An operator of electrical substations and plant rooms sends people round every site each shift to read gauges, find hot joints and notice gas or smoke. It needs a wheeled inspection robot with a pan-tilt camera head to make these rounds alone, day and night, indoors and in rain. The control room must get a visible and a thermal picture and be able to speak to people on site.

Aisles are narrow, with painted floors. The robot must turn round in them and move sideways along a row of panels without scuffing the paint. It must stay put on a ramp when power fails, yet be movable by hand when dead.

The operator's own electricians repair the machines with hand tools; wheels and batteries are the usual jobs. The charging docks are already installed.

The maker is a small machine builder with two fitters for this product. No single tool may cost more than €5,000.

| Need | Target or limit |
|---|---|
| Volume | 150 a year |
| Length, width, wheels in any position | 700, 550 mm at most |
| Height, cameras in any position | 950 mm at most |
| Lens height | 650 mm at least |
| Aisle to turn in | 800 mm |
| Mass | 65 kg at most |
| Patrol per charge | 8 h, driving two fifths of it |
| Speed | 0.8 m/s at least |
| Ramp | 15° |
| Door sill, taken square | 20 mm |
| Camera aim | endless turning; straight up to straight down |
| Later lens on one camera | 0.5 kg more |
| Shove on a camera | 100 N |
| Weather | IP54 |
| Dock | two contacts, 50 mm apart, 243 mm above the floor |
| Wheel change | one person, 15 min |
| Cost to make | €15,000 at most |

**Design reasoning**

**What one wheel has to do**

I size for the 65 kg limit, though my estimate is 62 kg. Shared evenly, that is 159 N a wheel. I want no springs, so two diagonal wheels may carry everything for a moment: 319 N each. A sideways skid at a friction of 0.8 then adds 255 N at the floor.

On the ramp each wheel needs 65 × 9.81 × sin 15° / 4 × 0.084 m = 3.5 N m. At a 20 mm sill, a 168 mm tyre has a lever of 54 mm about the edge, so it needs 159 × 0.054 = 8.6 N m. A direct-drive hub motor of 5 N m rated and 10 N m peak covers both. A power-off brake of 10 N m sits inside each hub.

**Sideways without scuffing**

Fixed wheels with skid steering are cheapest, but they drag all four tyres in every turn and can't move sideways. Roller-rimmed wheels can, but rollers about 25 mm across won't climb a 20 mm sill sideways. So each wheel steers by itself, through ±135°. The steering axis passes through the tyre's middle, so a bump doesn't turn the wheel.

A one-sided fork lets the wheel come off without spreading anything. Its narrowest place is the leg's 12 mm tongue at the two screws, where 24 mm of width is left: 576 mm³ of section modulus. The skid gives 255 × 0.165 + 319 × 0.039 = 54.5 N m there, or 95 MPa. Milled 6061-T6 yields only above 240, but its fatigue strength is also about 95, and the tapped holes are notches. How often such skids come must be worked out, or the tongue made thicker. The two M6 screws have a lever of only about 6 mm and see some 4.5 kN each. I will test that joint first.

Turning a standing wheel takes about 319 × 0.8 × 0.015 = 3.8 N m, because the tyre is 60 wide and its mean lever is a quarter of that. I rate the axis at 8 N m. A stock 0.55 N m stepper with a 10:1 gearbox and a 22:66 spur pair gives 0.55 × 30 = 16.5 N m before losses. A motor in line with the spindle would save the spur pair but block the spindle's bore, which I need for the wheel's cable. The motor therefore hangs 66 mm to the side.

The spindle runs in two 6005 bearings, 80 mm apart. The skid loads the lower one with 255 × 293 / 80 = 934 N, a small part of its static rating of about 6 kN. The cable goes up the bore and lies on the gear as a flat coil between a turning drum and a fixed case. By my estimate the coil allows about 300°; the stops stand 277° apart.

**A box that holds four columns true**

A welded frame would need machining after welding to align four column seats. A flat 5 mm 6061 base plate is bored in one clamping. Folded 5052 side frames (3 mm), end frames (2 mm) and a 2 mm lid close it to a box. The motor plates tie the columns' heads to the frames.

The battery, 48 V and 25 Ah, lies low, towards the rear. The average load is 0.6 × 83 + 0.4 × 187 = 125 W, so 8 h takes 1,000 of its 1,200 Wh. With a track of 370, the robot tips on a 15° cross slope only if its centre of gravity stands above 185 / tan 15° = 690 mm. The battery and the wheels' drives lie below 363.

**Where the eyes go**

A lidar needs a clear window. Above the cameras' sweep, which reaches 832 mm, its 133 mm would end at 965 and break the height limit. I put it on a front ledge instead. The housing behind it hides about 130° to the rear, so a range sensor watches the floor there. With its 65° it misses anyone beside a rear corner or the rear half of a flank, whom the robot could hit, so each rear corner needs a sensor that stops the robot. Their fields have to be worked out: they must reach along the flanks, yet let the robot turn in its aisle.

The head is a milled box with a camera pod at each end of one shaft, so the pair nearly balances. The tilt axis is at 738 mm. At the worst tilt the pods reach down to 644 mm and pass over the pedestal's 640 mm flange.

The later lens adds 0.5 × 9.81 × 0.057 = 0.28 N m. Spur gears would carry that but need a brake on each axis. A single-start worm with 60 teeth locks at a lead angle of 4.8°, provided friction stays above 0.08. A 2:1 belt brings the ratio to 120:1. At half current the stepper stalls at about 0.13 × 120 × 0.4 = 6 N m, against 3 N m rated.

A 100 N shove at a pod's far corner puts up to 100 × 0.173 = 17.3 N m on the worm wheel, or 17.3 / 0.0301 = 575 N on its teeth, and there is no slip clutch. Pushed down there, the same force loads the pan bearings, 12 mm apart, with 100 × 0.173 / 0.012 = 1,440 N of their 2.9 kN. A slip ring under the hollow post allows endless pan, and the camera leads run through the hollow tilt shaft.

**Covers on a small tool budget**

Injection tools for half-metre covers cost far more than €5,000 each. The side covers, recess panels and the housing's two cheeks are vacuum-formed ABS, which asks for draft and generous radii. The housing's middle is a 3 mm ABS band, cut flat and bent hot, with no tool of its own.

The housing carries neither lidar nor head. Both stand on metal through gasketed openings, so soft plastic doesn't tilt the cameras. The pods are extruded sleeves, since their section is constant. Columns, spindles and posts are turned; small cable parts are printed in PA12. Motors, drivers, bearings, seals, lidar, cameras and battery are bought.

Thread locker cracks ABS, so screws through the covers have a dry nylon patch. Foam gaskets, lip seals and a filtered fan keep rain out, and weep holes let condensation go. A gas sensor and a speaker sit behind small holes in the flanks.

**What the electricians touch**

With the robot on its jack, two screws release a leg with its wheel. Nobody should lift 62 kg onto a stand alone, so each robot is to come with a hand-cranked scissor jack that serves as the stand; it isn't in the model yet. It goes in under the base plate between the wheels, past a side cover's lower edge, so it must be lower than 193 mm when shut; it carries 100 kg or more on a padded top of about 200 by 300 mm. The top's long side lies across the robot, where its 200 mm fit the 256 between front and rear tyres; laid lengthwise, it would press on the front range sensor, which begins 137 mm ahead of the middle. It lifts the robot 50 mm, and the leg needs 26 to clear its plug. Taking 4 kg off one corner moves the centre of gravity by 4 × 281 / 58 = 19 mm, well inside that top. The cable parts by itself at a plug in the crown. Four screws and a plug free the rear cover, and two more screws the battery, which slides out by its handle and leaves its socket as it goes. A hatch in the left flank reaches the computer, and a rear panel carries the switches. While a release button is held, a small standby battery lifts the brakes of a dead robot.

The fitters build wheels, steering columns and head as separate units. The base, side frames, lid and deck go together next, then the housing, lidar and pedestal. The steering columns slide in from the two ends, the wheels and end frames follow, then the head and the outer covers.

**Against the brief**

- Length and width: met, about 600 and 543 mm with the tyres at their worst angle.
- Height: met, 832 mm. Lens height: met, 738 mm level and 681 mm aimed straight down.
- Turning: a 751 mm circle on the spot fits the aisle. For turning without scuffing the steering's travel suffices, 131° of 135; whether steering only while rolling fits the aisle too is to be tested.
- Mass: 62 kg estimated, 60.5 for the pieces and 1.5 for cables and sealant, to be weighed.
- Patrol: 8 h by calculation with a new pack, to be tested. A pack that has lost more than a sixth of its capacity must be replaced.
- Speed: met, 1 m/s at 114 rpm.
- Ramp: met on torque, 3.5 N m against 5 rated and 10 braked.
- Sill: torque suffices with even load; grip is to be tested.
- Camera aim: met in travel; the tilt stops lie just beyond ±90°. The view straight down is of the robot's own roof; whether that serves the buyer has to be asked.
- Pictures and voice: a zoom camera, a thermal camera, a speaker and a router serve the control room. Gauges in the dark need light, and the head has no lamp yet; one must be added.
- Later lens: met on torque, 0.28 N m of 3; its fit in the pod is to be tested.
- Shove: met against tipping. With the cameras tilted, a pod's corner stands up to 0.83 m high. There 100 N gives 83 N m, and the robot's 608 N × 0.185 m hold 112. A track of 290 mm, on a body of 60 kg, would hold only 60 × 9.81 × 0.145 = 85 N m, and a centre of gravity 5 mm off the middle would use up the difference. The worm's teeth and its 8 mm bearings, which take the 575 N as thrust, must be worked out and then tested; if they fall short, the drive needs a slip clutch.
- IP54: to be tested.
- Dock: met, contacts at ±25 mm and 243 mm high.
- Wheel change: to be timed.
- Volume: the processes suit 150 a year; whether two fitters can build three a week is to be timed.
- Cost: not costed. Quotes must be had before release, also for the forming tools and the pods' die, at €5,000 each at most. Formed covers, the bent band and stock steppers serve it.

Some weak spots stay open. Without springs, a floor twisted by more than an estimated 2 to 3 mm unloads a wheel, and a sill taken at an angle does the same. I must ask the buyer how uneven the floors are; rough ones would call for springs. The fork legs hang 68 mm above the floor. A wheel that steers while the robot stands still rubs a patch of paint. The brief forbids that, so the wheels steer only while the robot rolls. To pass from driving ahead into a turn on the spot, the inner wheels then swing to 90° + arctan(185 / 212) = 131°, 212 mm being half the wheelbase. A range of ±95° would end 36° short, hence the ±135°. The fork's crown then swings out under the side covers, whose lower edge stands 3 mm above it. Whether the coil bears the 277° between the stops and an 800 mm aisle leaves room has to be tested. The worm may creep under vibration; if it does so on a shaker with the motor off, each axis needs a brake after all. Each worm wheel must be shaved at the bench to fit its worm, which costs fitters' time.

The model that follows has no corner sensors and no camera lamp yet; these tasks hold up its release.

1. Work out the corner sensors' fields and place the sensors.
2. Try the rolling steering on painted floor in an 800 mm aisle.
3. Choose the lamp and place it on the head.

design.py (build123d, millimetres) builds the pieces and their assembly, and ends with product, the parts list, where each made piece names the folder of its shop programs. Its other words: bodies: what moves as one, the first standing still; joins: how the copies of a body hold; joints: a tree, each at 0 in the pose drawn; couples: gears, screws, belts and cables; rolls: how it runs on the floor; cables: drawn only; order: each copy with the way it comes from, and how far; show: about six seconds of the product at work; along: threaded on before the wire is fixed; yearly: how many are made in a year; spec: the ratings, loads, sizes and flows of such a product; drives: what moves each axis; tools: tool points with their payload. Part 1 of 5:

FILE: design.py
"""Wheeled inspection robot: four steered hub wheels, a lidar and a worm-driven pan-tilt camera head."""

import functools
import math

from build123d import *


# ---------------------------------------------------------------- general
PITCH = {3: 0.5, 4: 0.7, 5: 0.8, 6: 1.0}  # ISO metric coarse
CLEAR = {3: 3.4, 4: 4.5, 5: 5.5, 6: 6.6}  # ISO 273 medium
COUNTERBORE = {3: 6.5, 4: 8, 5: 10, 6: 11}
SUNK_HEAD = 2.24  # ISO 10642 head, in diameters
LEAD_IN, THREAD_CHAMFER = 0.5, 0.8
EDGE_BREAK = 0.3  # on plates that are too large to tumble
SLIP = 0.03  # comes off a shaft or spigot that is pushed home by hand
PRESS, JOURNAL = 0.02, 0.01  # interference of a bearing in its seat (N7) or of a keyed hub, and of a bearing on a fast shaft (k5)
SLIDE = 0.01  # comes off a shaft (g6) on which an inner ring is pushed home by hand and then clamped, so that no press goes through the balls
KEY, KEY_SEAT, KEY_RISE = 4, 2.5, 1.8  # DIN 6885 4 x 4: width, depth in the shaft, depth in the hub
SHAFT_D, NUT_D, NUT_PITCH, NUT_OUTSIDE, NUT_H, RUN_OUT = 20, 17, 1, 28, 5, 2  # seat of gears and wheels; lock nut DIN 981 KM3
SHEET, SHEET_R = 3, 3
FOAM, FOAM_SHUT = 3, 2  # flat gaskets of closed-cell foam, free and squeezed
UP, DOWN = (Align.CENTER, Align.CENTER, Align.MIN), (Align.CENTER, Align.CENTER, Align.MAX)

# ---------------------------------------------------------------- axes
TRACK, WHEELBASE, AXLE_Z = 370, 424, 84
STEER_RANGE = 135
PAN_Y, TILT_Z, TILT_RANGE = 88, 738, 90
LIDAR_Y = -210


def grid(x, y):
    return [(i * x, j * y) for j in (-1, 1) for i in (-1, 1)]


def ring(d, count, start=0):
    return [(d / 2 * math.cos(a), d / 2 * math.sin(a)) for a in (math.radians(start + 360 * k / count) for k in range(count))]


def facing(point, way):
    """A place whose z points out of the work, as a screw's head does."""
    return Plane(point, z_dir=way).location


def above(points, z):
    return [Pos(x, y, z) for x, y in points]


def below(points, z):
    return [Pos(x, y, z) * Rot(180, 0, 0) for x, y in points]


# ---------------------------------------------------------------- hub wheel: z runs outwards along the axle, +x points down
TYRE_D, TYRE_W, TYRE_SHOULDER, TYRE_BORE = 168, 60, 8, 129  # stretched over the knurled drum and bonded to it
TYRE_BEAD = 55  # squeezed between the covers' rims
TREAD_BLOCKS, TREAD_GROOVE, TREAD_DEPTH, TREAD_WAVE = 32, 1.8, 2.5, 4.5
TYRE_NOTCH, TYRE_NOTCH_R = (6, 2.2, 1.4), 75.5  # two to a block round each shoulder: length, width, depth
DRUM_D, DRUM_BORE, DRUM_SHOULDER, DRUM_HALF = 132, 116, 114, 26
RIM_D, RIM_IN, RIM_OUT, RIM_STEP_D, RIM_STEP = 138, -31, 30, 134, 1
HUB_SPIGOT, HUB_RELIEF = 2, (108, 46)
HUB_HOLES = ring(126, 6, 25)
CAP_D, CAP_EDGE, CAP_TOP, CAP_CROWN, CAP_EYE = 114, 48, 52, 53, 38
CAP_RING, CAP_RING_FLOOR = (25, 17), 51
CAP_BORE, CAP_FLOOR, CAP_BOSS, CAP_POCKET_D, CAP_POCKET = 106, 38, 68, 104, 45.5
SHIM, HUB_FLOAT = 0.5, 0.05  # DIN 988 shims, chosen by depth gauge before the outer cover goes on: the outer one sets the brake's gap, the inner one the float
HUB_BEARING_IN, HUB_BEARING_OUT = (17, 35, 10), (15, 32, 9)  # 6003 and 6002
HUB_SEAL = (17, 30, 7)
HUB_BOSS_D, HUB_BOSS_END = 42, -13
AXLE_D, AXLE_END, AXLE_FLAT, AXLE_FLAT_PLAY = 16, -73, 6.5, 0.1
AXLE_RAMP = -32  # up to the seal's track, so that the lip passes clear of flat and slot
AXLE_COLLAR, AXLE_SEAT, AXLE_BORE, STATOR_SEAT, BRAKE_SEAT = 22, 20, 9, 4, 20
AXLE_KEY_Z, AXLE_KEY_L, CABLE_SLOT = 20, 25, 8.5
AXLE_SLOTS = [(-56, -32.5), (-20, 3)]  # where the cable enters and leaves the bore
STATOR_D, STATOR_HALF, STATOR_TEETH, MAGNET_BORE, MAGNET_HALF, MAGNET_POLES = 103, 14, 27, 104, 15, 30
STATOR_WINDOW, STATOR_WINDOWS = 10, ring(46, 4)  # let the leads through the stator's web
BRAKE_D, BRAKE_FACE, BRAKE_GAP, BRAKE_SPRING, BRAKE_HOLES = 88, 34, 0.3, 0.7, ring(60, 3)
CIRCLIP_GROOVE, CIRCLIP_SLOT, CIRCLIP_T = 19, 1.3, 1.2  # DIN 471 20 x 1.2
WHEEL_CABLE, WHEEL_CABLE_Z = 7.5, 178  # its diameter, and its height where it passes over the tyre
COUPLING_D, COUPLING_GRIP, COUPLING_TOP, COUPLING_TAIL = 16, 0.1, 203, 14  # the wheel's plug and its socket in the spindle's foot
COUPLING_COLLAR_D, COUPLING_COLLAR, COUPLING_NOSE_D, COUPLING_NOSE = 19, 1.5, 12, 9

# ---------------------------------------------------------------- fork: origin on the floor under the steering axis, +x outwards
LEG_IN, LEG_OUT, LEG_W, LEG_FOOT = -57, -33, 44, 68
LEG_SHOULDER, LEG_SHOULDER_R, LEG_TONGUE, LEG_SEAM, CHEEK_Z = 158, 12, 12, 0.3, 151
LEG_SPLIT = AXLE_Z - AXLE_FLAT + LEAD_IN  # the cap stands off by this gap and squeezes the axle
LEG_GROOVE, LEG_GROOVE_DEEP, LEG_GROOVE_STEP = 8, 21, 134  # cable way on the wheel's side
CROWN_Z, CROWN_TOP, CROWN_W = 171, 190, 48
CROWN_SCREW_SINK, CROWN_PILOT, CROWN_PILOT_H, CROWN_EYE = 6.5, 22, 2.5, 17
SPINDLE_FOOT = CROWN_TOP - CROWN_PILOT_H
CROWN_SEAT = SPINDLE_FOOT - 0.1  # traps the socket's collar in the spindle's foot
CROWN_HOLES = ring(36, 4, 45)
LEG_SCREW_Y, LEG_SCREW_Z, LEG_SCREW_SINK = 13, 165, 7.5
CLAMP_HOLES = [((LEG_IN + LEG_OUT) / 2, y) for y in (-15, 15)]
CLAMP_SINK = 5
HOLDER_D, HOLDER_W, HOLDER_GAP, HOLDER_FLOOR, HOLDER_TOP = 20, 12.6, 8.6, 172, 183  # carries the wheel's plug on top of the leg
HOLDER_FOOT_W, HOLDER_FOOT_R, HOLDER_FOOT_TOP, HOLDER_PLAY, HOLDER_HOLES = 22, 3, 180, 0.4, [(-40, -7), (-40, 7)]

# ---------------------------------------------------------------- steering: same origin, +y towards the motor
STEER_BEARING, STEER_SEAL = (25, 47, 12), (30, 47, 7)  # 6005
BASE_Z, BASE_T = 205, 5
BASE_TOP = BASE_Z + BASE_T
COLUMN_D, COLUMN_WAIST, COLUMN_SPIGOT, COLUMN_BORE = 70, 50, 52, 43
COLUMN_FOOT, COLUMN_TOP, COLUMN_COLLAR = 199, 296, 12
COLUMN_HOLES = ring(62, 4, 45)
LOWER_BEARING_Z, UPPER_BEARING_Z, STEER_SPACER_TUBE = 207, 287, (30, 26)
SPINDLE_FLANGE, SPINDLE_FLANGE_TOP, SPINDLE_BORE, SPINDLE_TOP = 48, 198, 12, 334
LINER_BORE, LINER_L = 10, 8  # keeps the cable off the edge of the spindle's mouth
MODULE_LIFT = BASE_TOP - SPINDLE_FOOT + LEAD_IN  # frees a steering module, which then slides out under the chassis lid
MOTOR_PLATE_T, MOTOR_PLATE_D, MOTOR_PLATE_REACH = 8, 94, 96
TIE_Z, TIE_THREAD, SIDE_TIES, END_TIES = COLUMN_TOP + MOTOR_PLATE_T / 2, 9, (52, 66, 80), (-20, 0, 20)  # screws into the plate's edges tie the column's head to side frame and end frame
MOTOR_PLATE_TOP = COLUMN_TOP + MOTOR_PLATE_T
STEER_MODULE, PINION_TEETH, GEAR_TEETH, STEER_BACKLASH = 1.5, 22, 66, 0.08
STEER_CENTRES = STEER_MODULE * (PINION_TEETH + GEAR_TEETH) / 2
GEAR_HUB_D, GEAR_HUB_Z, GEAR_Z, GEAR_TOP = 32, 313, 316, 328
GEAR_KEY_Z, GEAR_KEY_L, GEAR_WINDOW, GEAR_WINDOWS = 319.5, 12, 20, ring(62, 6)
PINION_HUB_D, PINION_HUB_Z, PINION_Z, PINION_TOP, PINION_SCREW_Z = 27, 306, 315, 329, 310.5
NEMA23, NEMA23_PITCH, NEMA23_PILOT = 57, 47.14, 38.1
GEARBOX_L, STEPPER_L, GEARBOX_SHAFT, GEARBOX_KEY, GEARBOX_KEY_RISE = 41, 41, 14, 5, 2.3
GEARBOX_HOLES = [(x, y + STEER_CENTRES) for x, y in grid(NEMA23_PITCH / 2, NEMA23_PITCH / 2)]
STOP_R, STOP_ANGLE, STOP_PIN, STOP_PIN_L = 40, 148, 5, 22  # the pin is pressed in until it is flush with the gear's top
STOP_PIN_SEAT = STOP_PIN - PRESS  # an undersize reamer
STOP_HOLES = [(s * STOP_R * math.sin(math.radians(STOP_ANGLE)), STOP_R * math.cos(math.radians(STOP_ANGLE))) for s in (-1, 1)]
STEER_RING_D, READER_H = 51, 8
READER_HOLES = [(-8, -39), (8, -39)]
COIL_DRUM, COIL_CASE, COIL_EYE, COIL_WALL, COIL_PLAY = 33, 70, 42, 1.5, 0.6  # on the gear the wheel cable lies as a clock spring between a turning drum and a fixed case
COIL_FLOOR, COIL_Z, COIL_ROOF, COIL_TOP = 329, 333, 335.8, 337
COIL_TURNS, COIL_STACK, COIL_RIBBON, COIL_BEND = 2.35, 3.8, 2, 7  # three ribbons 6 high, the thickest of them, and the radius of their fixed bends
COIL_ARM_HALF, COIL_ARM_Z, COIL_ARM_FLOOR, COIL_FOOT_Y, COIL_HOLES = 11.5, 330.6, 1.2, 86.5, [(-8, 91), (8, 91)]  # the case's arm bridges the pinion

# ---------------------------------------------------------------- chassis
BASE_HALF_X, BASE_HALF_Y, SEALED_CORNER = 227, 270.5, 1.5
BASE_RELIEF, BASE_RELIEF_DEEP, RELIEF_AT = (150, 220, 12), 2.5, (0, 85)  # under the battery's tray
WEEP_D, WEEP_HOLES = 3.5, [(-115, 0), (115, 0), (-100, -155), (100, -155), RELIEF_AT]  # let condensation out
LID_Z, LID_T, LID_HALF_Y = 361, 2, 262
LID_TOP = LID_Z + LID_T
FRAME_HALF_Y, FRAME_FLANGE, FRAME_BOLT_X, FRAME_FOOT_Y = 177, 30, 210, (-100, 0, 100)
FRAME_INSIDE = BASE_HALF_X - SHEET
END_FRAME_Y, END_FRAME_T, END_FRAME_TOE, END_FRAME_SHELF = 265, 2, 249, 245  # its inner face, and how far its feet and its top flange reach in
END_FRAME_HALF, END_FRAME_SHOULDER, END_FRAME_NECK, END_FRAME_ARCH = 223, 312, (190, 340), (90, 322)  # the battery passes through the arch
END_FRAME_FEET = [(s * x, 256) for s in (-1, 1) for x in (192, 214)]
RAIL_W, RAIL_H, RAIL_WALL, RAIL_FRONT, RAIL_REAR, RAIL_BOLT_Y = 30, 20, 2, -235, 205, (-150, 0, 150)
RAIL_SLEEVE, CROSS_RAIL_W, CROSS_RAIL_HALF, KEY_HOLE = 12, 20, 194.5, 12
RAIL_HOLES = [(s * FRAME_BOLT_X, y) for s in (1, -1) for y in RAIL_BOLT_Y]
FRAME_FEET = [(s * FRAME_BOLT_X, y) for s in (1, -1) for y in FRAME_FOOT_Y]
SIDE_X, SIDE_DEPTH, SIDE_BEVEL, SIDE_WALL, SIDE_EDGE = 230, 18, 12, 4, 6
SIDE_FOOT, SIDE_NOSE, SIDE_BROW = (267, 193, 24), (297, 228, 40), (278, 364, 28)  # corners: y, z, radius
SIDE_SCREWS = [(y, z) for z in (223, 340) for y in (-167, 167)]
FLANGE_T, FLANGE_W, FLANGE_SILL, FLANGE_NOSE_R = 2, 14, 214, 16  # the cover's flat rim, which presses its gasket on the edges of base plate, end covers and lid
FLANGE_Z = BASE_HALF_X + FOAM_SHUT - SIDE_X
BOND_LINE = 0.1
SIDE_RIM = FLANGE_Z + FLANGE_T + BOND_LINE
SIDE_LEAN = math.degrees(math.atan2(SIDE_NOSE[0] - SIDE_BROW[0], SIDE_BROW[1] - SIDE_NOSE[1]))
LIGHT_Z, LIGHT_L, LIGHT_W, LIGHT_INSET = 289, 42, 4, 7
LIGHT_Y = SIDE_NOSE[0] - (LIGHT_Z - SIDE_NOSE[1]) * math.tan(math.radians(SIDE_LEAN))
LIGHT_PLACES = [Pos(LIGHT_Y, LIGHT_Z) * Rot(0, 0, SIDE_LEAN), Pos(-LIGHT_Y, LIGHT_Z) * Rot(0, 0, 180 - SIDE_LEAN)]
LIGHT_BOARD, LIGHT_PADS, LIGHT_BACK, BOARD_T = (12, 48), 20, 4, 1.6
END_HALF, END_LIP, END_BROW_R, END_FLANGE_HALF, END_FOOT = BASE_HALF_X, 238, 13, 183, 9
END_TOP = LID_Z - FOAM_SHUT  # the lip lies under the lid, which sheds its water over it
END_TAB, END_TAB_PLAY = 12, 0.3  # a tab at each end of the front cover's lip stands in a slot of the side cover's flange
LID_GASKET_Y, LID_GASKET_W, CHIN_GASKET = 257, 6, 5
REAR_SCREW_X, REAR_SCREW_Z, REAR_BOSS_D, REAR_BOSS_FLOOR, REAR_SCREW_EYE = 105, (242, 330), 16, 4, 9  # the rear cover comes off alone
END_PROFILE = [(END_LIP, END_TOP), (277.3, END_TOP), (295.5, 226.5), (274.5, BASE_Z - SHEET), (250, BASE_Z - SHEET)]  # outside: y, z
END_BOTTOM_HOLES = [(x, 259) for x in (-80, 0, 80)]  # of the front cover
OBLONG_L, OBLONG_H, OBLONG_Z = 86, 15, 243
END_LEAN = math.atan2(END_PROFILE[2][0] - END_PROFILE[1][0], END_PROFILE[1][1] - END_PROFILE[2][1])
OBLONG = Plane((0, END_PROFILE[2][0] - (OBLONG_Z - END_PROFILE[2][1]) * math.tan(END_LEAN), OBLONG_Z), (-1, 0, 0), (0, math.cos(END_LEAN), math.sin(END_LEAN)))
CONTACT_X, CONTACT_D, CONTACT_H, CONTACT_L, CHARGE_BACK = 25, 12, 5, 17, 7  # dock contacts at the rear
DUCTS, DUCT_D, DUCT_BORE, DUCT_UPSTAND = [(0, -138), (0, 165)], 44, 38, 10
LOOP_X, LOOP_Z = (162, 148), 345  # where the front and the rear wheel cables run to their driver
HANGER_X, HANGER_Y, HANGER_W, HARNESS_Z = -67, (-45, 45, 115), 25, 329  # the long leads lie in hangers under the lid
LINK_Z, FEED_Z, DOCK_LEAD_Z, CLIP_RISE = 330, 250, 300, 3.5  # leads in clips, along the side covers and the battery's tray
COVER_CLIPS, TRAY_CLIPS = [(-210, LINK_Z), (0, LINK_Z), (210, LINK_Z), (200, FEED_Z)], (20, 130)
COVER_SOCKET, COVER_SOCKET_L, COVER_PLUG_Z, COVER_PLUG_TAIL, COVER_CUTOUT = 12, 14, 6.5, 14, 12.2  # where the leads of a cover unplug
LIGHT_SOCKET_AT, DOCK_SOCKET_AT = (95, 315), (-112, 268)  # in side frame and end frame
RANGE_BODY, RANGE_NECK, FRONT_RANGE_AT = 26, 12, (-36, -150)  # range sensors

# ---------------------------------------------------------------- bought units: length, width, height, screw pitch along the length
BATTERY, BATTERY_Y, BATTERY_HOLES, BATTERY_THREAD = (170, 270, 100), 95, [(-50, 210), (50, 210)], 9
TRAY_T, TRAY_LIP, TRAY_FRONT, TRAY_REAR, TRAY_HOLES = 1.5, 16, -56, 235, [(-50, -48), (50, -48)]
TRAY_PLAY, TRAY_STOP, BATTERY_EDGE, BATTERY_HANDLE = 0.5, (60, 25), 2, (96, 28, 8, 45)  # the stop's width and height; the handle's span, reach, thickness and height
BATTERY_NOSE, BATTERY_NOSE_Z, BATTERY_FUSE_D, BATTERY_FUSE_Z = (30, 14, 16), 38, 24, 80  # the pack's plug: width, reach, height; its middle above the base plate
BATTERY_SOCKET, BATTERY_SOCKET_AT = (40, 28, 50, 50), (0, -58)
INLET, DOCK_INLET_AT, CABLE_INLET_AT = (48, 18, 20, 58), (-98.5, 195), (58, 170)
HUB_DRIVER, HUB_DRIVER_Z = (134, 97, 31, 146), 284
STEP_DRIVER, STEP_DRIVERS = (72, 55, 21, 82), grid(122, 56)
CONVERTER, CONVERTER_AT = (140, 90, 38, 150), (0, -210)
CONTACTOR, CONTACTOR_AT = (46, 46, 48, 58), (0, -110)
PRECHARGE, PRECHARGE_AT = (40, 24, 22, 50), (37, -110)
FUSE_BLOCK, FUSE_BLOCK_AT = (84, 36, 34, 96), (-70, -110)
BUS_BLOCK, BUS_BLOCK_AT = (84, 36, 28, 96), (70, -110)
COMPUTER, COMPUTER_AT = (160, 120, 55, 172), (0, -40)
NET_SWITCH, NET_SWITCH_AT = (100, 56, 28, 110), (132, -50)
ROUTER, ROUTER_AT = (100, 56, 28, 110), (-132, -50)
VIDEO_SERVER, VIDEO_SERVER_AT = (90, 56, 30, 100), (128, 112)
INERTIAL, INERTIAL_AT = (36, 36, 18, 46), (-128, 90)
STANDBY, STANDBY_AT = (64, 46, 40, 74), (-114, 161)
UNIT_FLANGE = 2
CONTROLLER, CONTROLLER_HOLES, STANDOFF_L = (120, 80), grid(55, 35), 10
CONTROLLER_SOCKETS = {"supply": (-44, -33), "coil": (-30.5, -33), "drives": (-12.5, -33), "battery": (3, -33), "computer": (19, -33), "switch": (34, -33),
                      "fan": (-42, 33), "left lights": (-28, 33), "head": (-12, 33), "gas": (4, 33), "right lights": (20, 33), "stop": (38, 33),
                      "front range": (54, -16), "rear range": (54, 0), "release": (54, 16)}

# ---------------------------------------------------------------- upper body
DECK_Z = LID_TOP + RAIL_H
DECK_TOP = DECK_Z + SHEET
DECK_FRONT, DECK_REAR, DECK_HALF, DECK_CORNER, DECK_TAB, DECK_TAB_TOP = -265, 213, 238, 34, 40, 428
SHELL_HALF, SHELL_FRONT, SHELL_REAR, SHELL_CORNER, SHELL_WAIST = 249, -274, 223, 37, 480
SHELL_HEM, LEDGE_Z, KNEE_Z, ROOF_Z, STEP_Y, ROOF_Y = 375, 492, 531, 631, -140, -77
SHELL_R, ROOF_BEVEL = 6, 9
SHELL_WALL, SHELL_SEAM, CHEEK_SHEET = 3, 196, 5  # a bent band between two formed cheeks; the seams are filled before painting
STRAP_W, STRAP_T, STRAP_BOND, STRAP_END = 24, 2, 0.2, 388  # behind each seam
DRAFT = 1  # the cheeks' rims lean so that they leave their hollow tools
FLANK = Plane((SHELL_HALF, 0, SHELL_WAIST), (0, 1, 0), (1, 0, 0))
BACK = Plane((0, SHELL_REAR, SHELL_WAIST), (-1, 0, 0), (0, 1, 0))
FRONT = Plane((0, SHELL_FRONT, SHELL_WAIST), (1, 0, 0), (0, -1, 0))
RECESS = [(y, z - SHELL_WAIST) for y, z in [(-115, 402), (201, 402), (201, 611), (-69, 611), (-115, 529)]]
RECESS_DEPTH, RECESS_R, RECESS_WALL, RECESS_FLANGE, RECESS_DRAFT = 24, 5, 2.5, 7, 5
GRILLE_Y, GRILLE_Z, GRILLE_D = 150, 533 - SHELL_WAIST, 2.5
GRILLE = [(GRILLE_Y + y, GRILLE_Z + z) for y, z in [(0, 0), *ring(22, 6, 30), *ring(42, 12), *[(y, 44) for y in (-18, 0, 18)], *[(y, 36) for y in (-9, 9)]]]
HATCH, HATCH_AT, HATCH_RIM = (170, 140, 8), (15, 15), 13  # in the left recess, to reach computer, router and switch
HATCH_HOLES = [(x, s * (HATCH[1] + HATCH_RIM) / 2) for s in (-1, 1) for x in (-HATCH[0] / 2, 0, HATCH[0] / 2)]
HEM_SCREW_Y, HEM_HOLE_Z, MIC_HOLE = -164, 418 - SHELL_WAIST, 6
HEM_SCREWS = [Pos(0, 0, 0) * FLANK.location * Pos(HEM_SCREW_Y, HEM_HOLE_Z), Rot(0, 0, 180) * FLANK.location * Pos(-HEM_SCREW_Y, HEM_HOLE_Z)]
PANEL, PANEL_T, PANEL_WINDOW, PANEL_SEAL_W, PANEL_SPACER_D = (256, 136), 2, (216, 96, 6), 18, 8  # rear service panel
PANEL_HOLES = [(s * x, s * y) for s in (1, -1) for x, y in [(-119, 59), (-40, 59), (40, 59), (119, 59), (119, 0)]]
DRIP_HALF, DRIP_T, DRIP_Z, DRIP_LEG, DRIP_REACH, DRIP_FALL = 136, 2, 557, 14, 12, 7  # throws the roof's water clear of the panel
STOP_AT, SWITCH_AT, RELEASE_AT, SOCKET_AT, REAR_RANGE_AT, FAN_AT = (-76, 20), (-10, 20), (-82, -30), (-40, -32), (0, -30), (66, 0)
HOOD, HOOD_DEEP, HOOD_WALL, HOOD_BOSS, FILTER_D, FILTER_T = 72, 20, 2, 9, 61, 6  # over the fan, open downwards only
HEM_FILTER_W, HEM_FILTER_SQUEEZE = 15, 0.5  # closes the gap between deck and shell
PANEL_CUTOUT, SOCKET_CUTOUT, FAN, FAN_T, FAN_PITCH = 22.3, 16.2, 60, 25, 50  # 22 mm operators, GX16 socket
REAR_FRAME_HALF, REAR_FRAME_TOP, REAR_FRAME_TOE, REAR_FRAME_HOLES = 132, 552, 189, [(-100, 199), (100, 199)]
BACKING_GAP = 0.5  # under roof and ledge, which the gaskets press down on head plate and lidar bracket
POST_D, POST_THREAD, POSTS, HEAD_PLATE_T, HEAD_PLATE = 16, 16, grid(75, 40), 6, (176, 116)
HEAD_PLATE_TOP, HAT_TOP = (z - SHELL_WALL - BACKING_GAP for z in (ROOF_Z, LEDGE_Z))
HEAD_PLATE_Z = HEAD_PLATE_TOP - HEAD_PLATE_T
HAT_HALF, HAT_FOOT, HAT_W, HAT_HOLES = 75, 103, 106, grid(92, 30)  # lidar bracket

# ---------------------------------------------------------------- lidar
RISER_D, RISER_TOP, EAR_X, EAR_R, EAR_BLEND = 120, 538, 74, 11, 8
FOOT_GAP = 1  # over the shell, which carries neither lidar nor head
RISER_FOOT = LEDGE_Z + FOOT_GAP
RISER_NOTCHES, RISER_NOTCH_H = [(0, 25), (64, 12), (-64, 12), (180, 25)], 497  # angle from the front, width
RISER_SPIGOT, RISER_SKIRT, RISER_POCKET, RISER_FLOOR, RISER_WELL, RISER_WELL_Z, RISER_CABLE = 88, 112, 104, 503, 78, 493, 30
RISER_HOLES, GASKET_T, GROMMET_HOLE = grid(23, 23), 8, 20
LIDAR_BASE_H, LIDAR_WINDOW_D, LIDAR_WINDOW_H, LIDAR_CAP_D, LIDAR_CAP_H = 14, 117, 104, 119, 14
LIDAR_FINS, LIDAR_EAR_SINK, LIDAR_CROWN = range(18, 79, 10), 5, 2

# ---------------------------------------------------------------- head: origin on the floor under the pan axis
PEDESTAL_FLANGE, PEDESTAL_FLANGE_TOP, PEDESTAL_TOP = (144, 112, 8), 640, 671  # length, width, corner radius
PEDESTAL_BLOCK, PEDESTAL_TAPER = (106, 106, 15), 11
PEDESTAL_FOOT = ROOF_Z + FOOT_GAP
PEDESTAL_PAD, PEDESTAL_SKIRT, PEDESTAL_SEAL_Z = (88, 84, 8), (132, 104, 8), 636
PEDESTAL_HOLES, PEDESTAL_SINK, PEDESTAL_SINK_D, PEDESTAL_BORE, PEDESTAL_ROOM, PEDESTAL_ROOM_Z = grid(31, 31), 7, 12, 46, 72, 645
BONDED_SEAL, BONDED_SEAL_WEB, BONDED_SEAL_LIP = (6.7, 11, 1), 8.25, 0.15  # M6, under each of those screws' heads
POST_RING, POST_RING_Z, POST_GROOVE_D, POST_GROOVE_W = (46, 2), 666, 46.8, 2.7  # O-ring in the pan post's foot, squeezed by a fifth
ROOF_OPENING, LEDGE_OPENING = (91, 87, 8), 91  # riser and pedestal stand on the frame, not on the shell
PAN_FOOT_D, PAN_FOOT_Z, PAN_FOOT_FLAT, PAN_FLAT_W, PAN_LOCK_X, PAN_LOCK_Z, PAN_LOCK_Y, PAN_LOCK_KEY = 50, 651, 22, 8, 7, 660, 34, 8
PAN_BEARING, PAN_SEAL, PAN_BEARING_Z, PAN_POST_TOP, SHAFT_BORE = (30, 42, 7), (35, 47, 6), (679, 691), 720, 11  # 6806
SLIP_RING_FLANGE, SLIP_RING_HOLES = 44.5, ring(35, 3, 90)  # 22 mm capsule of the SRC022 pattern
PAN_WAIST, PAN_SPACER_TUBE, TILT_SPACER_TUBE = 38, (35, 31), (25, 21)
NECK_D, NECK_Z = 58, 672
BOX_HALF_X, BOX_HALF_Y, BOX_R, BOX_Z, BOX_TOP, BOX_CHAMFER = 68, 98, 7, 680, 765, 11
BOX_WALL, BOX_INNER_R, BOX_FLOOR, BOX_STEP, BOX_STEP_INSET, BOSS_D, BOSS_TOP = 5, 14, 687, 692, 8, 52, 697.5
BOX_LID_HOLES = grid(BOX_HALF_X - 5.5, BOX_HALF_Y - 5.5)
CORD, CORD_INSET, CORD_R, CORD_GROOVE = 2, 3, 16.5, 1.4  # sponge cord under the lid, inside its screws
HEAD_LID_EDGE, HEAD_LID_TOP, HEAD_LID_FLAT, HEAD_LID_WALL, HEAD_LID_SINK = 774, 786, 45, 2.5, 769
TOP_CAP_D, TOP_CAP_H, TOP_CAP_Y, TOP_CAP_SPIGOT = 54, 6, 14, 44
HEAD_BOARD, HEAD_BOARD_AT, HEAD_BOARD_HOLES = (70, 52), (-21, -60), grid(31, 22)
HEAD_SOCKETS = {"thermal": (-19, 21), "zoom": (-5, 21), "ring": (15, 21), "pan motor": (-19.5, -21), "pan encoder": (-6.5, -21), "tilt encoder": (6.5, -21), "tilt motor": (19.5, -21)}
TILT_BEARING, TILT_SEAL, TILT_BEARING_X, TILT_HALF = (20, 32, 7), (25, 32, 4), 56, 81  # 6804
TILT_CAP_D, TILT_CAP_SPIGOT, TILT_CAP_X, TILT_CAP_LIP, TILT_CAP_HOLES = 50, 36, 54, 28, ring(43, 3, 0)
TILT_SLOT, TILT_FLAT, TILT_MOUTH = (44, 9), 9, 2
POD_FLANGE_D, POD_FLANGE_X, POD_FLANGE_SPIGOT, POD_FLANGE_HOLES = 50, 69, 28, ring(38, 4, 45)
TILT_STOP_R, TILT_STOP_ANGLE = 32, 110  # from the top
TILT_STOPS = [(s * TILT_STOP_R * math.sin(math.radians(TILT_STOP_ANGLE)), TILT_STOP_R * math.cos(math.radians(TILT_STOP_ANGLE))) for s in (-1, 1)]

# ---------------------------------------------------------------- pods: origin on the tilt axis, z towards the lens, y up
POD_X, POD_HALF, POD_TOP, POD_CHINE, POD_KEEL = 114, 38, 46, -34, 5
POD_BACK, POD_FRONT, POD_BACK_T, BEZEL_T, POD_EDGE = -79, 51, 3, 6, 1
POD_SIDE_WALL, POD_WALL, POD_PORTS = 5, 3, [(-31, -28), (31, -28), (-31, 39), (31, 39)]
POD_VENTS, POD_VENT_W, POD_VENT_DEEP = [(-7.5, 60), (-2.5, 56), (2.5, 52), (7.5, 48)], 3, 3  # height, length
POD_LINES, POD_LINE_W, POD_LINE_DEEP = (-14, 14), 2, 0.5  # fine flutes along the outer flank
POD_SPIGOT, BEZEL_SPIGOT, POD_BACK_SCREW_Y, POD_BACK_POCKET = 9, 2, 15, (32, 52, 6)
WINDOW_D, WINDOW_T, WINDOW_SEAT, WINDOW_APERTURE = 44, 2, 5, 36
SLED_T, SLED_HALF, SLED_SHELF, SLED_TOP, SLED_L, SLED_HOLE = 2, 24, -27, 34, 92, 40
SLED_SCREWS, CAMERA_SCREW_Z = [(-19, 27), (19, 27), (-16, -21), (16, -21)], (-20, 15)

# ---------------------------------------------------------------- worm drive, the same for pan and tilt: z along the wheel's axis from the mounting face
WORM_MODULE, WHEEL_TEETH, WORM_PD, WORM_BACKLASH = 1, 60, 12, 0.03  # all of the backlash is in the worm's groove
WHEEL_HOLLOW = 0.06  # is left on each flank by the hob, which feeds along the axis only, and is shaved out to the worm's shape
LEAD_ANGLE = math.degrees(math.asin(WORM_MODULE / WORM_PD))
WORM_LEAD = math.pi * WORM_MODULE / math.cos(math.radians(LEAD_ANGLE))
WHEEL_PD = WHEEL_TEETH * WORM_LEAD / math.pi
WORM_CENTRES = (WHEEL_PD + WORM_PD) / 2
WORM_Z, WHEEL_W, WHEEL_HUB_D, WHEEL_HUB_Z, WHEEL_SCREW_Z = 23, 10, 33, 11, 14.5
WORM_HALF, WORM_NECK, WORM_TAIL, WORM_NOSE, WORM_FLAT = 11, 9.4, 31.5, -41.5, 3.5
WORM_NOTCH = WORM_NOSE + 1.8, WORM_NOSE + 5.3  # traps the pulley's screw against the thrust
WORM_BEARING, LUG_IN, LUG_OUT, LUG_HALF, LUG_TOP = (8, 16, 5), 19.5, 23.5, 11, 35  # F688
WORM_BASE_HALF, WORM_BASE_T, WORM_BASE_R, MOTOR_KEYHOLE, MOTOR_EYE, MOTOR_CORNER = 6.5, 10, 2.2, 7, 23, 4.5
WORM_BASE_HOLES, MESH_HOLE = [(x, -WORM_CENTRES) for x in (-12, 12)], 5.2  # in these wide holes the bracket is pushed into mesh and clamped, when new and after wear
BELT_PITCH, BELT_W, BELT_TEETH, SMALL_PULLEY, LARGE_PULLEY, BELT_CENTRES = 2, 6, 61, 20, 40, 30.33  # GT2
NEMA17, NEMA17_PITCH, NEMA17_PILOT, NEMA17_L = 42.3, 31, 22, 34
PULLEY_L, PULLEY_HUB, PULLEY_GAP = 16, 7, 1
WHEEL_KEY_Z, WHEEL_KEY_L = 18, 12
ENCODER_RING, ENCODER_SINK, READ_GAP = (32, 50, 2), 1, 0.5  # the ring lies in a recess that is turned with the wheel's bore
READ_HEAD_HOLES, READ_POST, READ_HEAD_T, READ_HEAD_TIP = [(-5, 38), (5, 38)], (18, 10, 2), 4, 16


def turned(outside, inside=()):
    """Half section of a round piece from rows (z, diameter); a third value chamfers that corner."""
    corners = [*outside, *(inside[::-1] or [(outside[-1][0], 0), (outside[0][0], 0)])]
    points = []
    for before, (z, d, *cut), after in zip([corners[-1], *corners], corners, [*corners[1:], corners[0]]):
        here = Vector(d / 2, z)
        points += [here + (Vector(n[1] / 2, n[0]) - here).normalized() * cut[0] for n in (before, after)] if cut else [here]
    return [(p.X, p.Y) for p in points]


C = LEAD_IN
DRUM = turned([(-DRUM_HALF, DRUM_D, 1), (DRUM_HALF, DRUM_D, 1)], [(-DRUM_HALF, DRUM_SHOULDER, C), (-MAGNET_HALF, DRUM_SHOULDER), (-MAGNET_HALF, DRUM_BORE), (DRUM_HALF, DRUM_BORE, C)])
HUB_BEARING_Z = HUB_BOSS_END - HUB_BEARING_IN[2]
INNER_COVER = turned(
    [(RIM_IN, RIM_D, 1), (-DRUM_HALF, RIM_D), (-DRUM_HALF, DRUM_SHOULDER - SLIP), (HUB_SPIGOT - DRUM_HALF, DRUM_SHOULDER - SLIP, C), (HUB_SPIGOT - DRUM_HALF, HUB_BOSS_D), (HUB_BOSS_END, HUB_BOSS_D, C)],
    [(RIM_IN, HUB_SEAL[0] + 3), (RIM_IN + 1, HUB_SEAL[0] + 3), (RIM_IN + 1, HUB_SEAL[1]), (HUB_BEARING_Z, HUB_SEAL[1]), (HUB_BEARING_Z, HUB_BEARING_IN[1] - PRESS), (HUB_BOSS_END, HUB_BEARING_IN[1] - PRESS, C)])
AXLE_TIP = CAP_FLOOR + HUB_BEARING_OUT[2]
OUTER_COVER = turned(
    [(DRUM_HALF - HUB_SPIGOT, DRUM_BORE - SLIP, C), (DRUM_HALF, DRUM_BORE - SLIP), (DRUM_HALF, RIM_D), (RIM_OUT - RIM_STEP, RIM_D, 0.3), (RIM_OUT - RIM_STEP, RIM_STEP_D), (RIM_OUT, RIM_STEP_D, 0.3),
     (RIM_OUT, CAP_D + 2), (CAP_EDGE, CAP_D, 2), (CAP_TOP, CAP_EYE), (CAP_CROWN, CAP_EYE - 2)],
    [(DRUM_HALF - HUB_SPIGOT, CAP_BORE), (CAP_FLOOR, CAP_BORE), (CAP_FLOOR, HUB_BEARING_OUT[1] - PRESS, C), (AXLE_TIP, HUB_BEARING_OUT[1] - PRESS), (AXLE_TIP, 27), (AXLE_TIP + 1, 27), (AXLE_TIP + 1, 0), (CAP_CROWN, 0)])
COLLAR_Z = HUB_BOSS_END + SHIM + HUB_FLOAT
AXLE = turned(
    [(AXLE_END, AXLE_D - SLIDE, 1), (AXLE_RAMP, AXLE_D - SLIDE), (AXLE_RAMP + 2, HUB_BEARING_IN[0] - SLIDE), (COLLAR_Z, HUB_BEARING_IN[0] - SLIDE), (COLLAR_Z, AXLE_COLLAR), (STATOR_SEAT, AXLE_COLLAR),
     (STATOR_SEAT, AXLE_SEAT), (BRAKE_FACE, AXLE_SEAT), (BRAKE_FACE, CIRCLIP_GROOVE),
     (BRAKE_FACE + CIRCLIP_SLOT, CIRCLIP_GROOVE), (BRAKE_FACE + CIRCLIP_SLOT, AXLE_SEAT), (CAP_FLOOR - SHIM, AXLE_SEAT, C), (CAP_FLOOR - SHIM, HUB_BEARING_OUT[0] - SLIDE), (AXLE_TIP, HUB_BEARING_OUT[0] - SLIDE, C)],
    [(AXLE_END, AXLE_BORE, C), (AXLE_SLOTS[1][1], AXLE_BORE), (AXLE_SLOTS[1][1] + AXLE_BORE / 2 * math.tan(math.radians(20)), 0), (AXLE_TIP, 0)])
LOWER_SHOULDER, STEER_SEAT, PAN_SEAT = LOWER_BEARING_Z + STEER_BEARING[2], STEER_BEARING[1] - PRESS, PAN_BEARING[1] - PRESS
COLUMN = turned(
    [(COLUMN_FOOT, COLUMN_SPIGOT - SLIP, C), (BASE_TOP, COLUMN_SPIGOT - SLIP), (BASE_TOP, COLUMN_D), (BASE_TOP + COLUMN_COLLAR, COLUMN_D), (BASE_TOP + COLUMN_COLLAR, COLUMN_WAIST), (COLUMN_TOP - COLUMN_COLLAR, COLUMN_WAIST),
     (COLUMN_TOP - COLUMN_COLLAR, COLUMN_D), (COLUMN_TOP, COLUMN_D, C)],
    [(COLUMN_FOOT, STEER_SEAT, C), (LOWER_SHOULDER, STEER_SEAT), (LOWER_SHOULDER, COLUMN_BORE), (UPPER_BEARING_Z, COLUMN_BORE), (UPPER_BEARING_Z, STEER_SEAT), (COLUMN_TOP, STEER_SEAT, C)])
SPINDLE = turned(
    [(SPINDLE_FOOT, CROWN_PILOT - SLIP, C), (CROWN_TOP, CROWN_PILOT - SLIP), (CROWN_TOP, SPINDLE_FLANGE), (SPINDLE_FLANGE_TOP, SPINDLE_FLANGE, C), (SPINDLE_FLANGE_TOP, STEER_SEAL[0]), (LOWER_BEARING_Z, STEER_SEAL[0], C),
     (LOWER_BEARING_Z, STEER_BEARING[0] - SLIDE), (GEAR_HUB_Z - C, STEER_BEARING[0] - SLIDE, C), (GEAR_HUB_Z - C, SHAFT_D - SLIP), (GEAR_TOP - RUN_OUT, SHAFT_D - SLIP, 0.3), (GEAR_TOP - RUN_OUT, NUT_D), (SPINDLE_TOP, NUT_D, THREAD_CHAMFER)],
    [(SPINDLE_FOOT, COUPLING_COLLAR_D + 0.2), (SPINDLE_FOOT + COUPLING_COLLAR, COUPLING_COLLAR_D + 0.2), (SPINDLE_FOOT + COUPLING_COLLAR, COUPLING_D, C),
     (COUPLING_TOP + 1, COUPLING_D), (COUPLING_TOP + 1, SPINDLE_BORE), (SPINDLE_TOP, SPINDLE_BORE, C)])
BOX_INSIDE = BOX_HALF_X - BOX_WALL
STEER_SPACER, PAN_SPACER, TILT_SPACER = (turned([(low, d), (high, d)], [(low, inside), (high, inside)]) for (d, inside), low, high in (
    (STEER_SPACER_TUBE, LOWER_SHOULDER, UPPER_BEARING_Z), (PAN_SPACER_TUBE, PAN_BEARING_Z[0] + PAN_BEARING[2], PAN_BEARING_Z[1]), (TILT_SPACER_TUBE, BOX_INSIDE - WHEEL_HUB_Z, TILT_BEARING_X)))
GEAR_TIP, PINION_TIP = (STEER_MODULE * (teeth + 2) for teeth in (GEAR_TEETH, PINION_TEETH))
GEAR = turned([(GEAR_HUB_Z, GEAR_HUB_D, C), (GEAR_Z, GEAR_HUB_D), (GEAR_Z, GEAR_TIP), (GEAR_TOP, GEAR_TIP)], [(GEAR_HUB_Z, SHAFT_D, C), (GEAR_TOP, SHAFT_D, C)])
PINION = turned([(PINION_HUB_Z, PINION_HUB_D, C), (PINION_Z, PINION_HUB_D), (PINION_Z, PINION_TIP), (PINION_TOP, PINION_TIP)], [(PINION_HUB_Z, GEARBOX_SHAFT, C), (PINION_TOP, GEARBOX_SHAFT, C)])
CONTACT = turned([(-CONTACT_L, 5, C), (0, 5), (0, CONTACT_D), (CONTACT_H, CONTACT_D, 1.5)])
WHEEL_Z, WHEEL_TOP = WORM_Z - WHEEL_W / 2, WORM_Z + WHEEL_W / 2
ENCODER_Z, ENCODER_SEAT = WHEEL_TOP - ENCODER_SINK, ENCODER_RING[1] + SLIP
READ_HEAD_Z = ENCODER_Z + ENCODER_RING[2] + READ_GAP
PAN_WHEEL_Z, PAN_NUT_Z = BOX_FLOOR + WHEEL_HUB_Z, BOX_FLOOR + ENCODER_Z
PAN_POST = turned(
    [(PAN_FOOT_Z, PAN_FOOT_D - SLIP, C), (PEDESTAL_TOP, PAN_FOOT_D - SLIP, C), (PEDESTAL_TOP, PAN_SEAL[0]), (PAN_BEARING_Z[0], PAN_SEAL[0], C), (PAN_BEARING_Z[0], PAN_BEARING[0] - SLIDE), (PAN_WHEEL_Z - C, PAN_BEARING[0] - SLIDE, C),
     (PAN_WHEEL_Z - C, SHAFT_D - SLIP), (PAN_NUT_Z - RUN_OUT, SHAFT_D - SLIP, 0.3), (PAN_NUT_Z - RUN_OUT, NUT_D), (PAN_POST_TOP, NUT_D, THREAD_CHAMFER)],
    [(PAN_FOOT_Z, SHAFT_BORE, C), (PAN_POST_TOP, SHAFT_BORE, 1)])
POST = turned([(0, POST_D, C), (HEAD_PLATE_Z - DECK_TOP, POST_D, C)])
TILT_SHAFT = turned([(-TILT_HALF, SHAFT_D - SLIP, C), (TILT_HALF, SHAFT_D - SLIP, C)], [(-TILT_HALF, SHAFT_BORE, TILT_MOUTH), (TILT_HALF, SHAFT_BORE, TILT_MOUTH)])
TILT_CAP = turned(
    [(TILT_CAP_X, TILT_CAP_D, C), (BOX_INSIDE, TILT_CAP_D), (BOX_INSIDE, TILT_CAP_SPIGOT - SLIP), (BOX_HALF_X, TILT_CAP_SPIGOT - SLIP, C)],
    [(TILT_CAP_X, TILT_CAP_LIP), (TILT_BEARING_X, TILT_CAP_LIP), (TILT_BEARING_X, TILT_BEARING[1] - PRESS), (BOX_HALF_X, TILT_BEARING[1] - PRESS, C)])
POD_INSIDE = POD_X - POD_HALF
POD_FLANGE = turned(
    [(TILT_BEARING_X + TILT_BEARING[2], TILT_SEAL[0], C), (POD_FLANGE_X, TILT_SEAL[0]), (POD_FLANGE_X, POD_FLANGE_D), (POD_INSIDE, POD_FLANGE_D), (POD_INSIDE, POD_FLANGE_SPIGOT - SLIP), (TILT_HALF, POD_FLANGE_SPIGOT - SLIP, C)],
    [(TILT_BEARING_X + TILT_BEARING[2], SHAFT_D, 0.3), (TILT_HALF, SHAFT_D, C)])
WHEEL_TIP, WORM_TIP = WHEEL_PD + 2 * WORM_MODULE, WORM_PD + 2 * WORM_MODULE
WHEEL_RIM, WHEEL_THROAT = WHEEL_TIP + WORM_MODULE / 2, WORM_PD - 2 * WORM_MODULE  # the rim is hollowed to this diameter round the worm's axis
WORM_WHEEL = turned([(WHEEL_HUB_Z, WHEEL_HUB_D, C), (WHEEL_Z, WHEEL_HUB_D), (WHEEL_Z, WHEEL_RIM), (WHEEL_TOP, WHEEL_RIM)], [(WHEEL_HUB_Z, SHAFT_D, C), (ENCODER_Z, SHAFT_D, C), (ENCODER_Z, ENCODER_SEAT), (WHEEL_TOP, ENCODER_SEAT)])
WORM_SEAT, WORM_JOURNAL = LUG_IN + WORM_BEARING[2], WORM_BEARING[0] + JOURNAL / 2

WORM = turned([(WORM_NOSE, WORM_JOURNAL, C), (-LUG_IN, WORM_JOURNAL), (-LUG_IN, WORM_NECK), (-WORM_HALF, WORM_NECK), (-WORM_HALF, WORM_TIP), (WORM_HALF, WORM_TIP), (WORM_HALF, WORM_NECK), (LUG_IN, WORM_NECK),
               (LUG_IN, WORM_JOURNAL), (WORM_SEAT - RUN_OUT, WORM_JOURNAL, 0.3), (WORM_SEAT - RUN_OUT, 6), (WORM_TAIL, 6, 0.7)])
WORM_ROOT = WORM_PD - 2.5 * WORM_MODULE
WORM_GROOVE = WORM_LEAD / 2 + WORM_BACKLASH - 2.5 * WORM_MODULE * math.tan(math.radians(20))  # width at the root
WORM_ON = Pos(0, -WORM_CENTRES, WORM_Z) * Rot(0, 90, 0)  # z runs along the worm
MOTOR_ON = Pos(-LUG_IN, -WORM_CENTRES - BELT_CENTRES, WORM_Z) * Rot(0, -90, 0)  # z runs out along the motor's shaft
MOTOR_HOLES = grid(NEMA17_PITCH / 2, NEMA17_PITCH / 2)
PAN_DRIVE = Pos(0, 0, BOX_FLOOR) * Rot(0, 0, 180)
TILT_DRIVE = Plane((BOX_INSIDE, 0, TILT_Z), (0, 0, 1), (-1, 0, 0)).location
READ_POSTS = [Pos(0, 0, BOX_FLOOR) * Rot(0, 0, 90), TILT_DRIVE]
TILT_ENDS = [Plane((0, 0, TILT_Z), (0, 0, 1), (s, 0, 0)).location for s in (1, -1)]  # z runs outwards, x up


# ================================================================ features
def hole(d, depth):
    Cylinder(d / 2, depth, align=DOWN, mode=Mode.SUBTRACT)


def tapped(d, depth):
    """A blind thread, with the core hole two pitches deeper."""
    hole(d, depth)
    hole(d - PITCH[d], depth + 2 * PITCH[d])


def sunk(d, depth):
    hole(CLEAR[d], depth)
    Cone(d / 2, SUNK_HEAD * d / 2, (SUNK_HEAD - 1) * d / 2, align=DOWN, mode=Mode.SUBTRACT)


def counterbored(d, sink, depth):
    hole(COUNTERBORE[d], sink)
    hole(CLEAR[d], depth)


def block(x0, x1, y0, y1, z0, z1, mode=Mode.ADD):
    with Locations(((x0 + x1) / 2, (y0 + y1) / 2, (z0 + z1) / 2)):
        Box(abs(x1 - x0), abs(y1 - y0), abs(z1 - z0), mode=mode)


def disc(d, z0, z1, mode=Mode.ADD):
    with Locations((0, 0, z0)):
        Cylinder(d / 2, z1 - z0, align=UP, mode=mode)


def bore(d, z0, z1, mouth):
    """A fitting bore with a lead-in at z = mouth."""
    disc(d, z0, z1, Mode.SUBTRACT)
    with Locations(Pos(0, 0, mouth) * Rot(180 * (mouth == z0), 0, 0)):
        Cone(d / 2, d / 2 + LEAD_IN, LEAD_IN, align=DOWN, mode=Mode.SUBTRACT)


def spin(section):
    revolve(Plane.XZ * Face(Wire.make_polygon(section)), Axis.Z)


def key_seat(d, z, length, side=1):
    """Closed keyway in a shaft along z, on the x side given."""
    with BuildSketch(Plane((side * (d / 2 - KEY_SEAT), 0, z), (0, 0, 1), (side, 0, 0))) as seat:
        SlotOverall(length, KEY)
    extrude(seat.sketch, KEY, mode=Mode.SUBTRACT)


def keyway(d, z0, z1, width=KEY, rise=KEY_RISE):
    block(0, d / 2 + rise, -width / 2, width / 2, z0, z1, Mode.SUBTRACT)


def inset(points, by):
    """A counter-clockwise polygon with each side moved inwards."""
    corners, moved = [Vector(*p[:2]) for p in points], []
    for before, here, after in zip([corners[-1], *corners], corners, [*corners[1:], corners[0]]):
        a, b = (Vector(-v.Y, v.X).normalized() for v in (here - before, after - here))
        moved.append(tuple(here + (a + b) * (by / (1 + a.dot(b))))[:2])
    return moved


def rounded(points, radii, plane=Plane.XY):
    """A polygon with one radius for all corners, or one for each."""
    with BuildSketch(plane) as outline:
        add(Face(Wire.make_polygon([p[:2] for p in points])))
        for point, radius in zip(points, radii if isinstance(radii, list) else [radii] * len(points)):
            if radius:
                fillet(outline.vertices().sort_by_distance((*point[:2], 0))[0], radius)
    return outline.sketch


def pad(size, z0, z1, mode=Mode.ADD):
    with BuildSketch(Plane.XY.offset(z0)) as outline:
        RectangleRounded(*size)
    add(extrude(outline.sketch, z1 - z0, mode=Mode.PRIVATE), mode=mode)


def strip(line, t, radii, plane):
    """Section of bent sheet: one face follows the line, the metal lies to its left, radii are the inner ones."""
    line = [Vector(*p) for p in line]
    left = [Vector(a.Y - b.Y, b.X - a.X).normalized() for a, b in zip(line, line[1:])]
    other = [p + (a + b) * (t / (1 + a.dot(b))) for p, a, b in zip(line, [left[0], *left], [*left, left[-1]])]
    turns = [a.cross(b).Z > 0 for a, b in zip(left, left[1:])]
    radii = radii if isinstance(radii, list) else [radii] * len(turns)
    near, far = ([0, *(r + t * (turn == side) for r, turn in zip(radii, turns)), 0] for side in (True, False))
    return rounded([(p.X, p.Y) for p in line + other[::-1]], near + far[::-1], plane)


def teeth(module, count, backlash, addendum=1.05):
    """Involute outline of 20 degrees with a tooth on +x; by default the tips stand a little over the blank."""
    pitch = module * count / 2
    base, root, tip = pitch * math.cos(math.radians(20)), pitch - 1.25 * module, pitch + addendum * module
    involute = lambda r: math.tan(a := math.acos(min(base / r, 1))) - a
    half = lambda r: (math.pi * module / 2 - backlash) / (2 * pitch) + involute(pitch) - involute(r)
    flank, edges = (max(base, root), pitch, tip), []
    for k in range(count):
        at = lambda r, side, step=0: Vector(r * math.cos(a := 2 * math.pi * (k + step) / count + side * half(r)), r * math.sin(a))
        edges += [Edge.make_three_point_arc(*(at(r, side) for r in flank)) for side in (-1, 1)]
        edges += [Edge.make_line(at(tip, -1), at(tip, 1)), Edge.make_line(at(root, 1), at(root, -1, 1))]
        edges += [Edge.make_line(at(root, side), at(base, side)) for side in (-1, 1) if root < base]
    return Face(Wire(edges))


# ================================================================ hub wheel
def make_hub_drum():
    with BuildPart() as drum:
        spin(DRUM)
        with Locations(*above(HUB_HOLES, DRUM_HALF), *below(HUB_HOLES, -DRUM_HALF)):
            tapped(3, 8)
    return drum.part


def make_inner_hub_cover():
    with BuildPart() as cover:
        spin(INNER_COVER)
        with BuildSketch(Plane.XY.offset(-DRUM_HALF)):  # lightens the web
            Circle(HUB_RELIEF[0] / 2)
            Circle(HUB_RELIEF[1] / 2, mode=Mode.SUBTRACT)
        extrude(amount=HUB_SPIGOT, mode=Mode.SUBTRACT)
        with Locations(*below(HUB_HOLES, RIM_IN)):
            sunk(3, -RIM_IN - DRUM_HALF)
    return cover.part


def make_outer_hub_cover():
    with BuildPart() as cover:
        spin(OUTER_COVER)
        with BuildSketch(Plane.XY.offset(CAP_FLOOR)):  # leaves the boss for the brake's armature
            Circle(CAP_POCKET_D / 2)
            Circle(CAP_BOSS / 2, mode=Mode.SUBTRACT)
        extrude(amount=CAP_POCKET - CAP_FLOOR, mode=Mode.SUBTRACT)
        with BuildSketch(Plane.XY.offset(CAP_RING_FLOOR)):
            Circle(CAP_RING[0] / 2)
            Circle(CAP_RING[1] / 2, mode=Mode.SUBTRACT)
        extrude(amount=CAP_CROWN - CAP_RING_FLOOR, mode=Mode.SUBTRACT)
        with Locations(*above(HUB_HOLES, RIM_OUT)):
            sunk(3, RIM_OUT - DRUM_HALF)
        with Locations(*below(BRAKE_HOLES, CAP_FLOOR)):
            tapped(3, 7)
    return cover.part


def make_axle():
    with BuildPart() as axle:
        spin(AXLE)
        block(AXLE_FLAT, AXLE_D, -AXLE_D, AXLE_D, LEG_IN - AXLE_FLAT_PLAY, LEG_OUT + AXLE_FLAT_PLAY, Mode.SUBTRACT)  # the clamp cap lies in this flat
        key_seat(AXLE_SEAT, AXLE_KEY_Z, AXLE_KEY_L)
        for start, end in AXLE_SLOTS:
            with BuildSketch(Plane((0, 0, (start + end) / 2), (0, 0, 1), (-1, 0, 0))):
                SlotOverall(end - start, CABLE_SLOT)
            extrude(amount=AXLE_COLLAR, mode=Mode.SUBTRACT)
    return axle.part


# ================================================================ fork
TONGUE_X = LEG_OUT - LEG_TONGUE
LEG_SCREWS = [facing((LEG_IN, s * LEG_SCREW_Y, LEG_SCREW_Z), (-1, 0, 0)) for s in (-1, 1)]


def shoulder(gap=0.0):
    corners = [(LEG_IN - gap, LEG_SPLIT), (LEG_OUT, LEG_SPLIT), (LEG_OUT, LEG_SHOULDER + gap), (LEG_IN - gap, LEG_SHOULDER + gap)]
    return rounded(corners, [0, 0, 0, LEG_SHOULDER_R + gap], Plane.XZ)


def holder_outline(by=0.0):
    heel = TONGUE_X + HOLDER_PLAY
    with BuildSketch(Plane.XY.offset(CROWN_Z)) as outline:
        Circle(HOLDER_D / 2 + by)
        Rectangle(-LEG_OUT, HOLDER_W + 2 * by, align=(Align.MAX, Align.CENTER))
        with Locations(((heel + LEG_OUT) / 2, 0)):
            RectangleRounded(LEG_OUT - heel + 2 * by, HOLDER_FOOT_W + 2 * by, HOLDER_FOOT_R + by)
    return outline.sketch


def make_fork_crown():
    with BuildPart() as crown:
        with BuildSketch(Plane.XY.offset(CROWN_Z)):
            Circle(CROWN_W / 2)
            Rectangle(-LEG_IN, CROWN_W, align=(Align.MAX, Align.CENTER))
        extrude(amount=CROWN_TOP - CROWN_Z)
        block(LEG_IN, TONGUE_X, -CROWN_W / 2, CROWN_W / 2, CHEEK_Z, CROWN_Z)  # the cheek that laps the leg
        extrude(shoulder(LEG_SEAM), CROWN_W, both=True, mode=Mode.SUBTRACT)
        bore(CROWN_PILOT, CROWN_SEAT, CROWN_TOP, CROWN_TOP)
        disc(CROWN_EYE, CROWN_Z, CROWN_SEAT, Mode.SUBTRACT)  # for the wheel's plug
        extrude(holder_outline(HOLDER_PLAY), HOLDER_TOP + HOLDER_PLAY - CROWN_Z, mode=Mode.SUBTRACT)  # for its holder
        with Locations(*below(CROWN_HOLES, CROWN_Z)):
            counterbored(5, CROWN_SCREW_SINK, CROWN_TOP - CROWN_Z)
        with Locations(*LEG_SCREWS):
            counterbored(6, LEG_SCREW_SINK, TONGUE_X - LEG_IN)
    return crown.part


def make_fork_leg():
    with BuildPart() as leg:
        extrude(shoulder(), LEG_W / 2, both=True)
        block(TONGUE_X, LEG_OUT, -LEG_W / 2, LEG_W / 2, LEG_SHOULDER, CROWN_Z)
        with BuildSketch(Plane.YZ.offset(LEG_IN)):  # saddle for the axle
            with Locations((0, AXLE_Z - AXLE_D / 2)):
                SlotOverall(2 * AXLE_D, AXLE_D, rotation=90)
        extrude(amount=LEG_OUT - LEG_IN, mode=Mode.SUBTRACT)
        with BuildSketch(Plane.YZ.offset(LEG_OUT)):
            with Locations((0, (AXLE_Z + LEG_GROOVE_STEP) / 2)):
                SlotOverall(LEG_GROOVE_STEP - AXLE_Z, LEG_GROOVE, rotation=90)
        extrude(amount=-LEG_GROOVE_DEEP, mode=Mode.SUBTRACT)
        block(TONGUE_X, LEG_OUT, -LEG_GROOVE / 2, LEG_GROOVE / 2, AXLE_Z, CROWN_Z, Mode.SUBTRACT)
        with Locations(*LEG_SCREWS):
            hole(6, LEG_OUT - LEG_IN)
        with Locations(*below(CLAMP_HOLES, LEG_SPLIT)):
            tapped(5, 14)
        with Locations(*above(HOLDER_HOLES, CROWN_Z)):
            tapped(3, 9)
    return leg.part
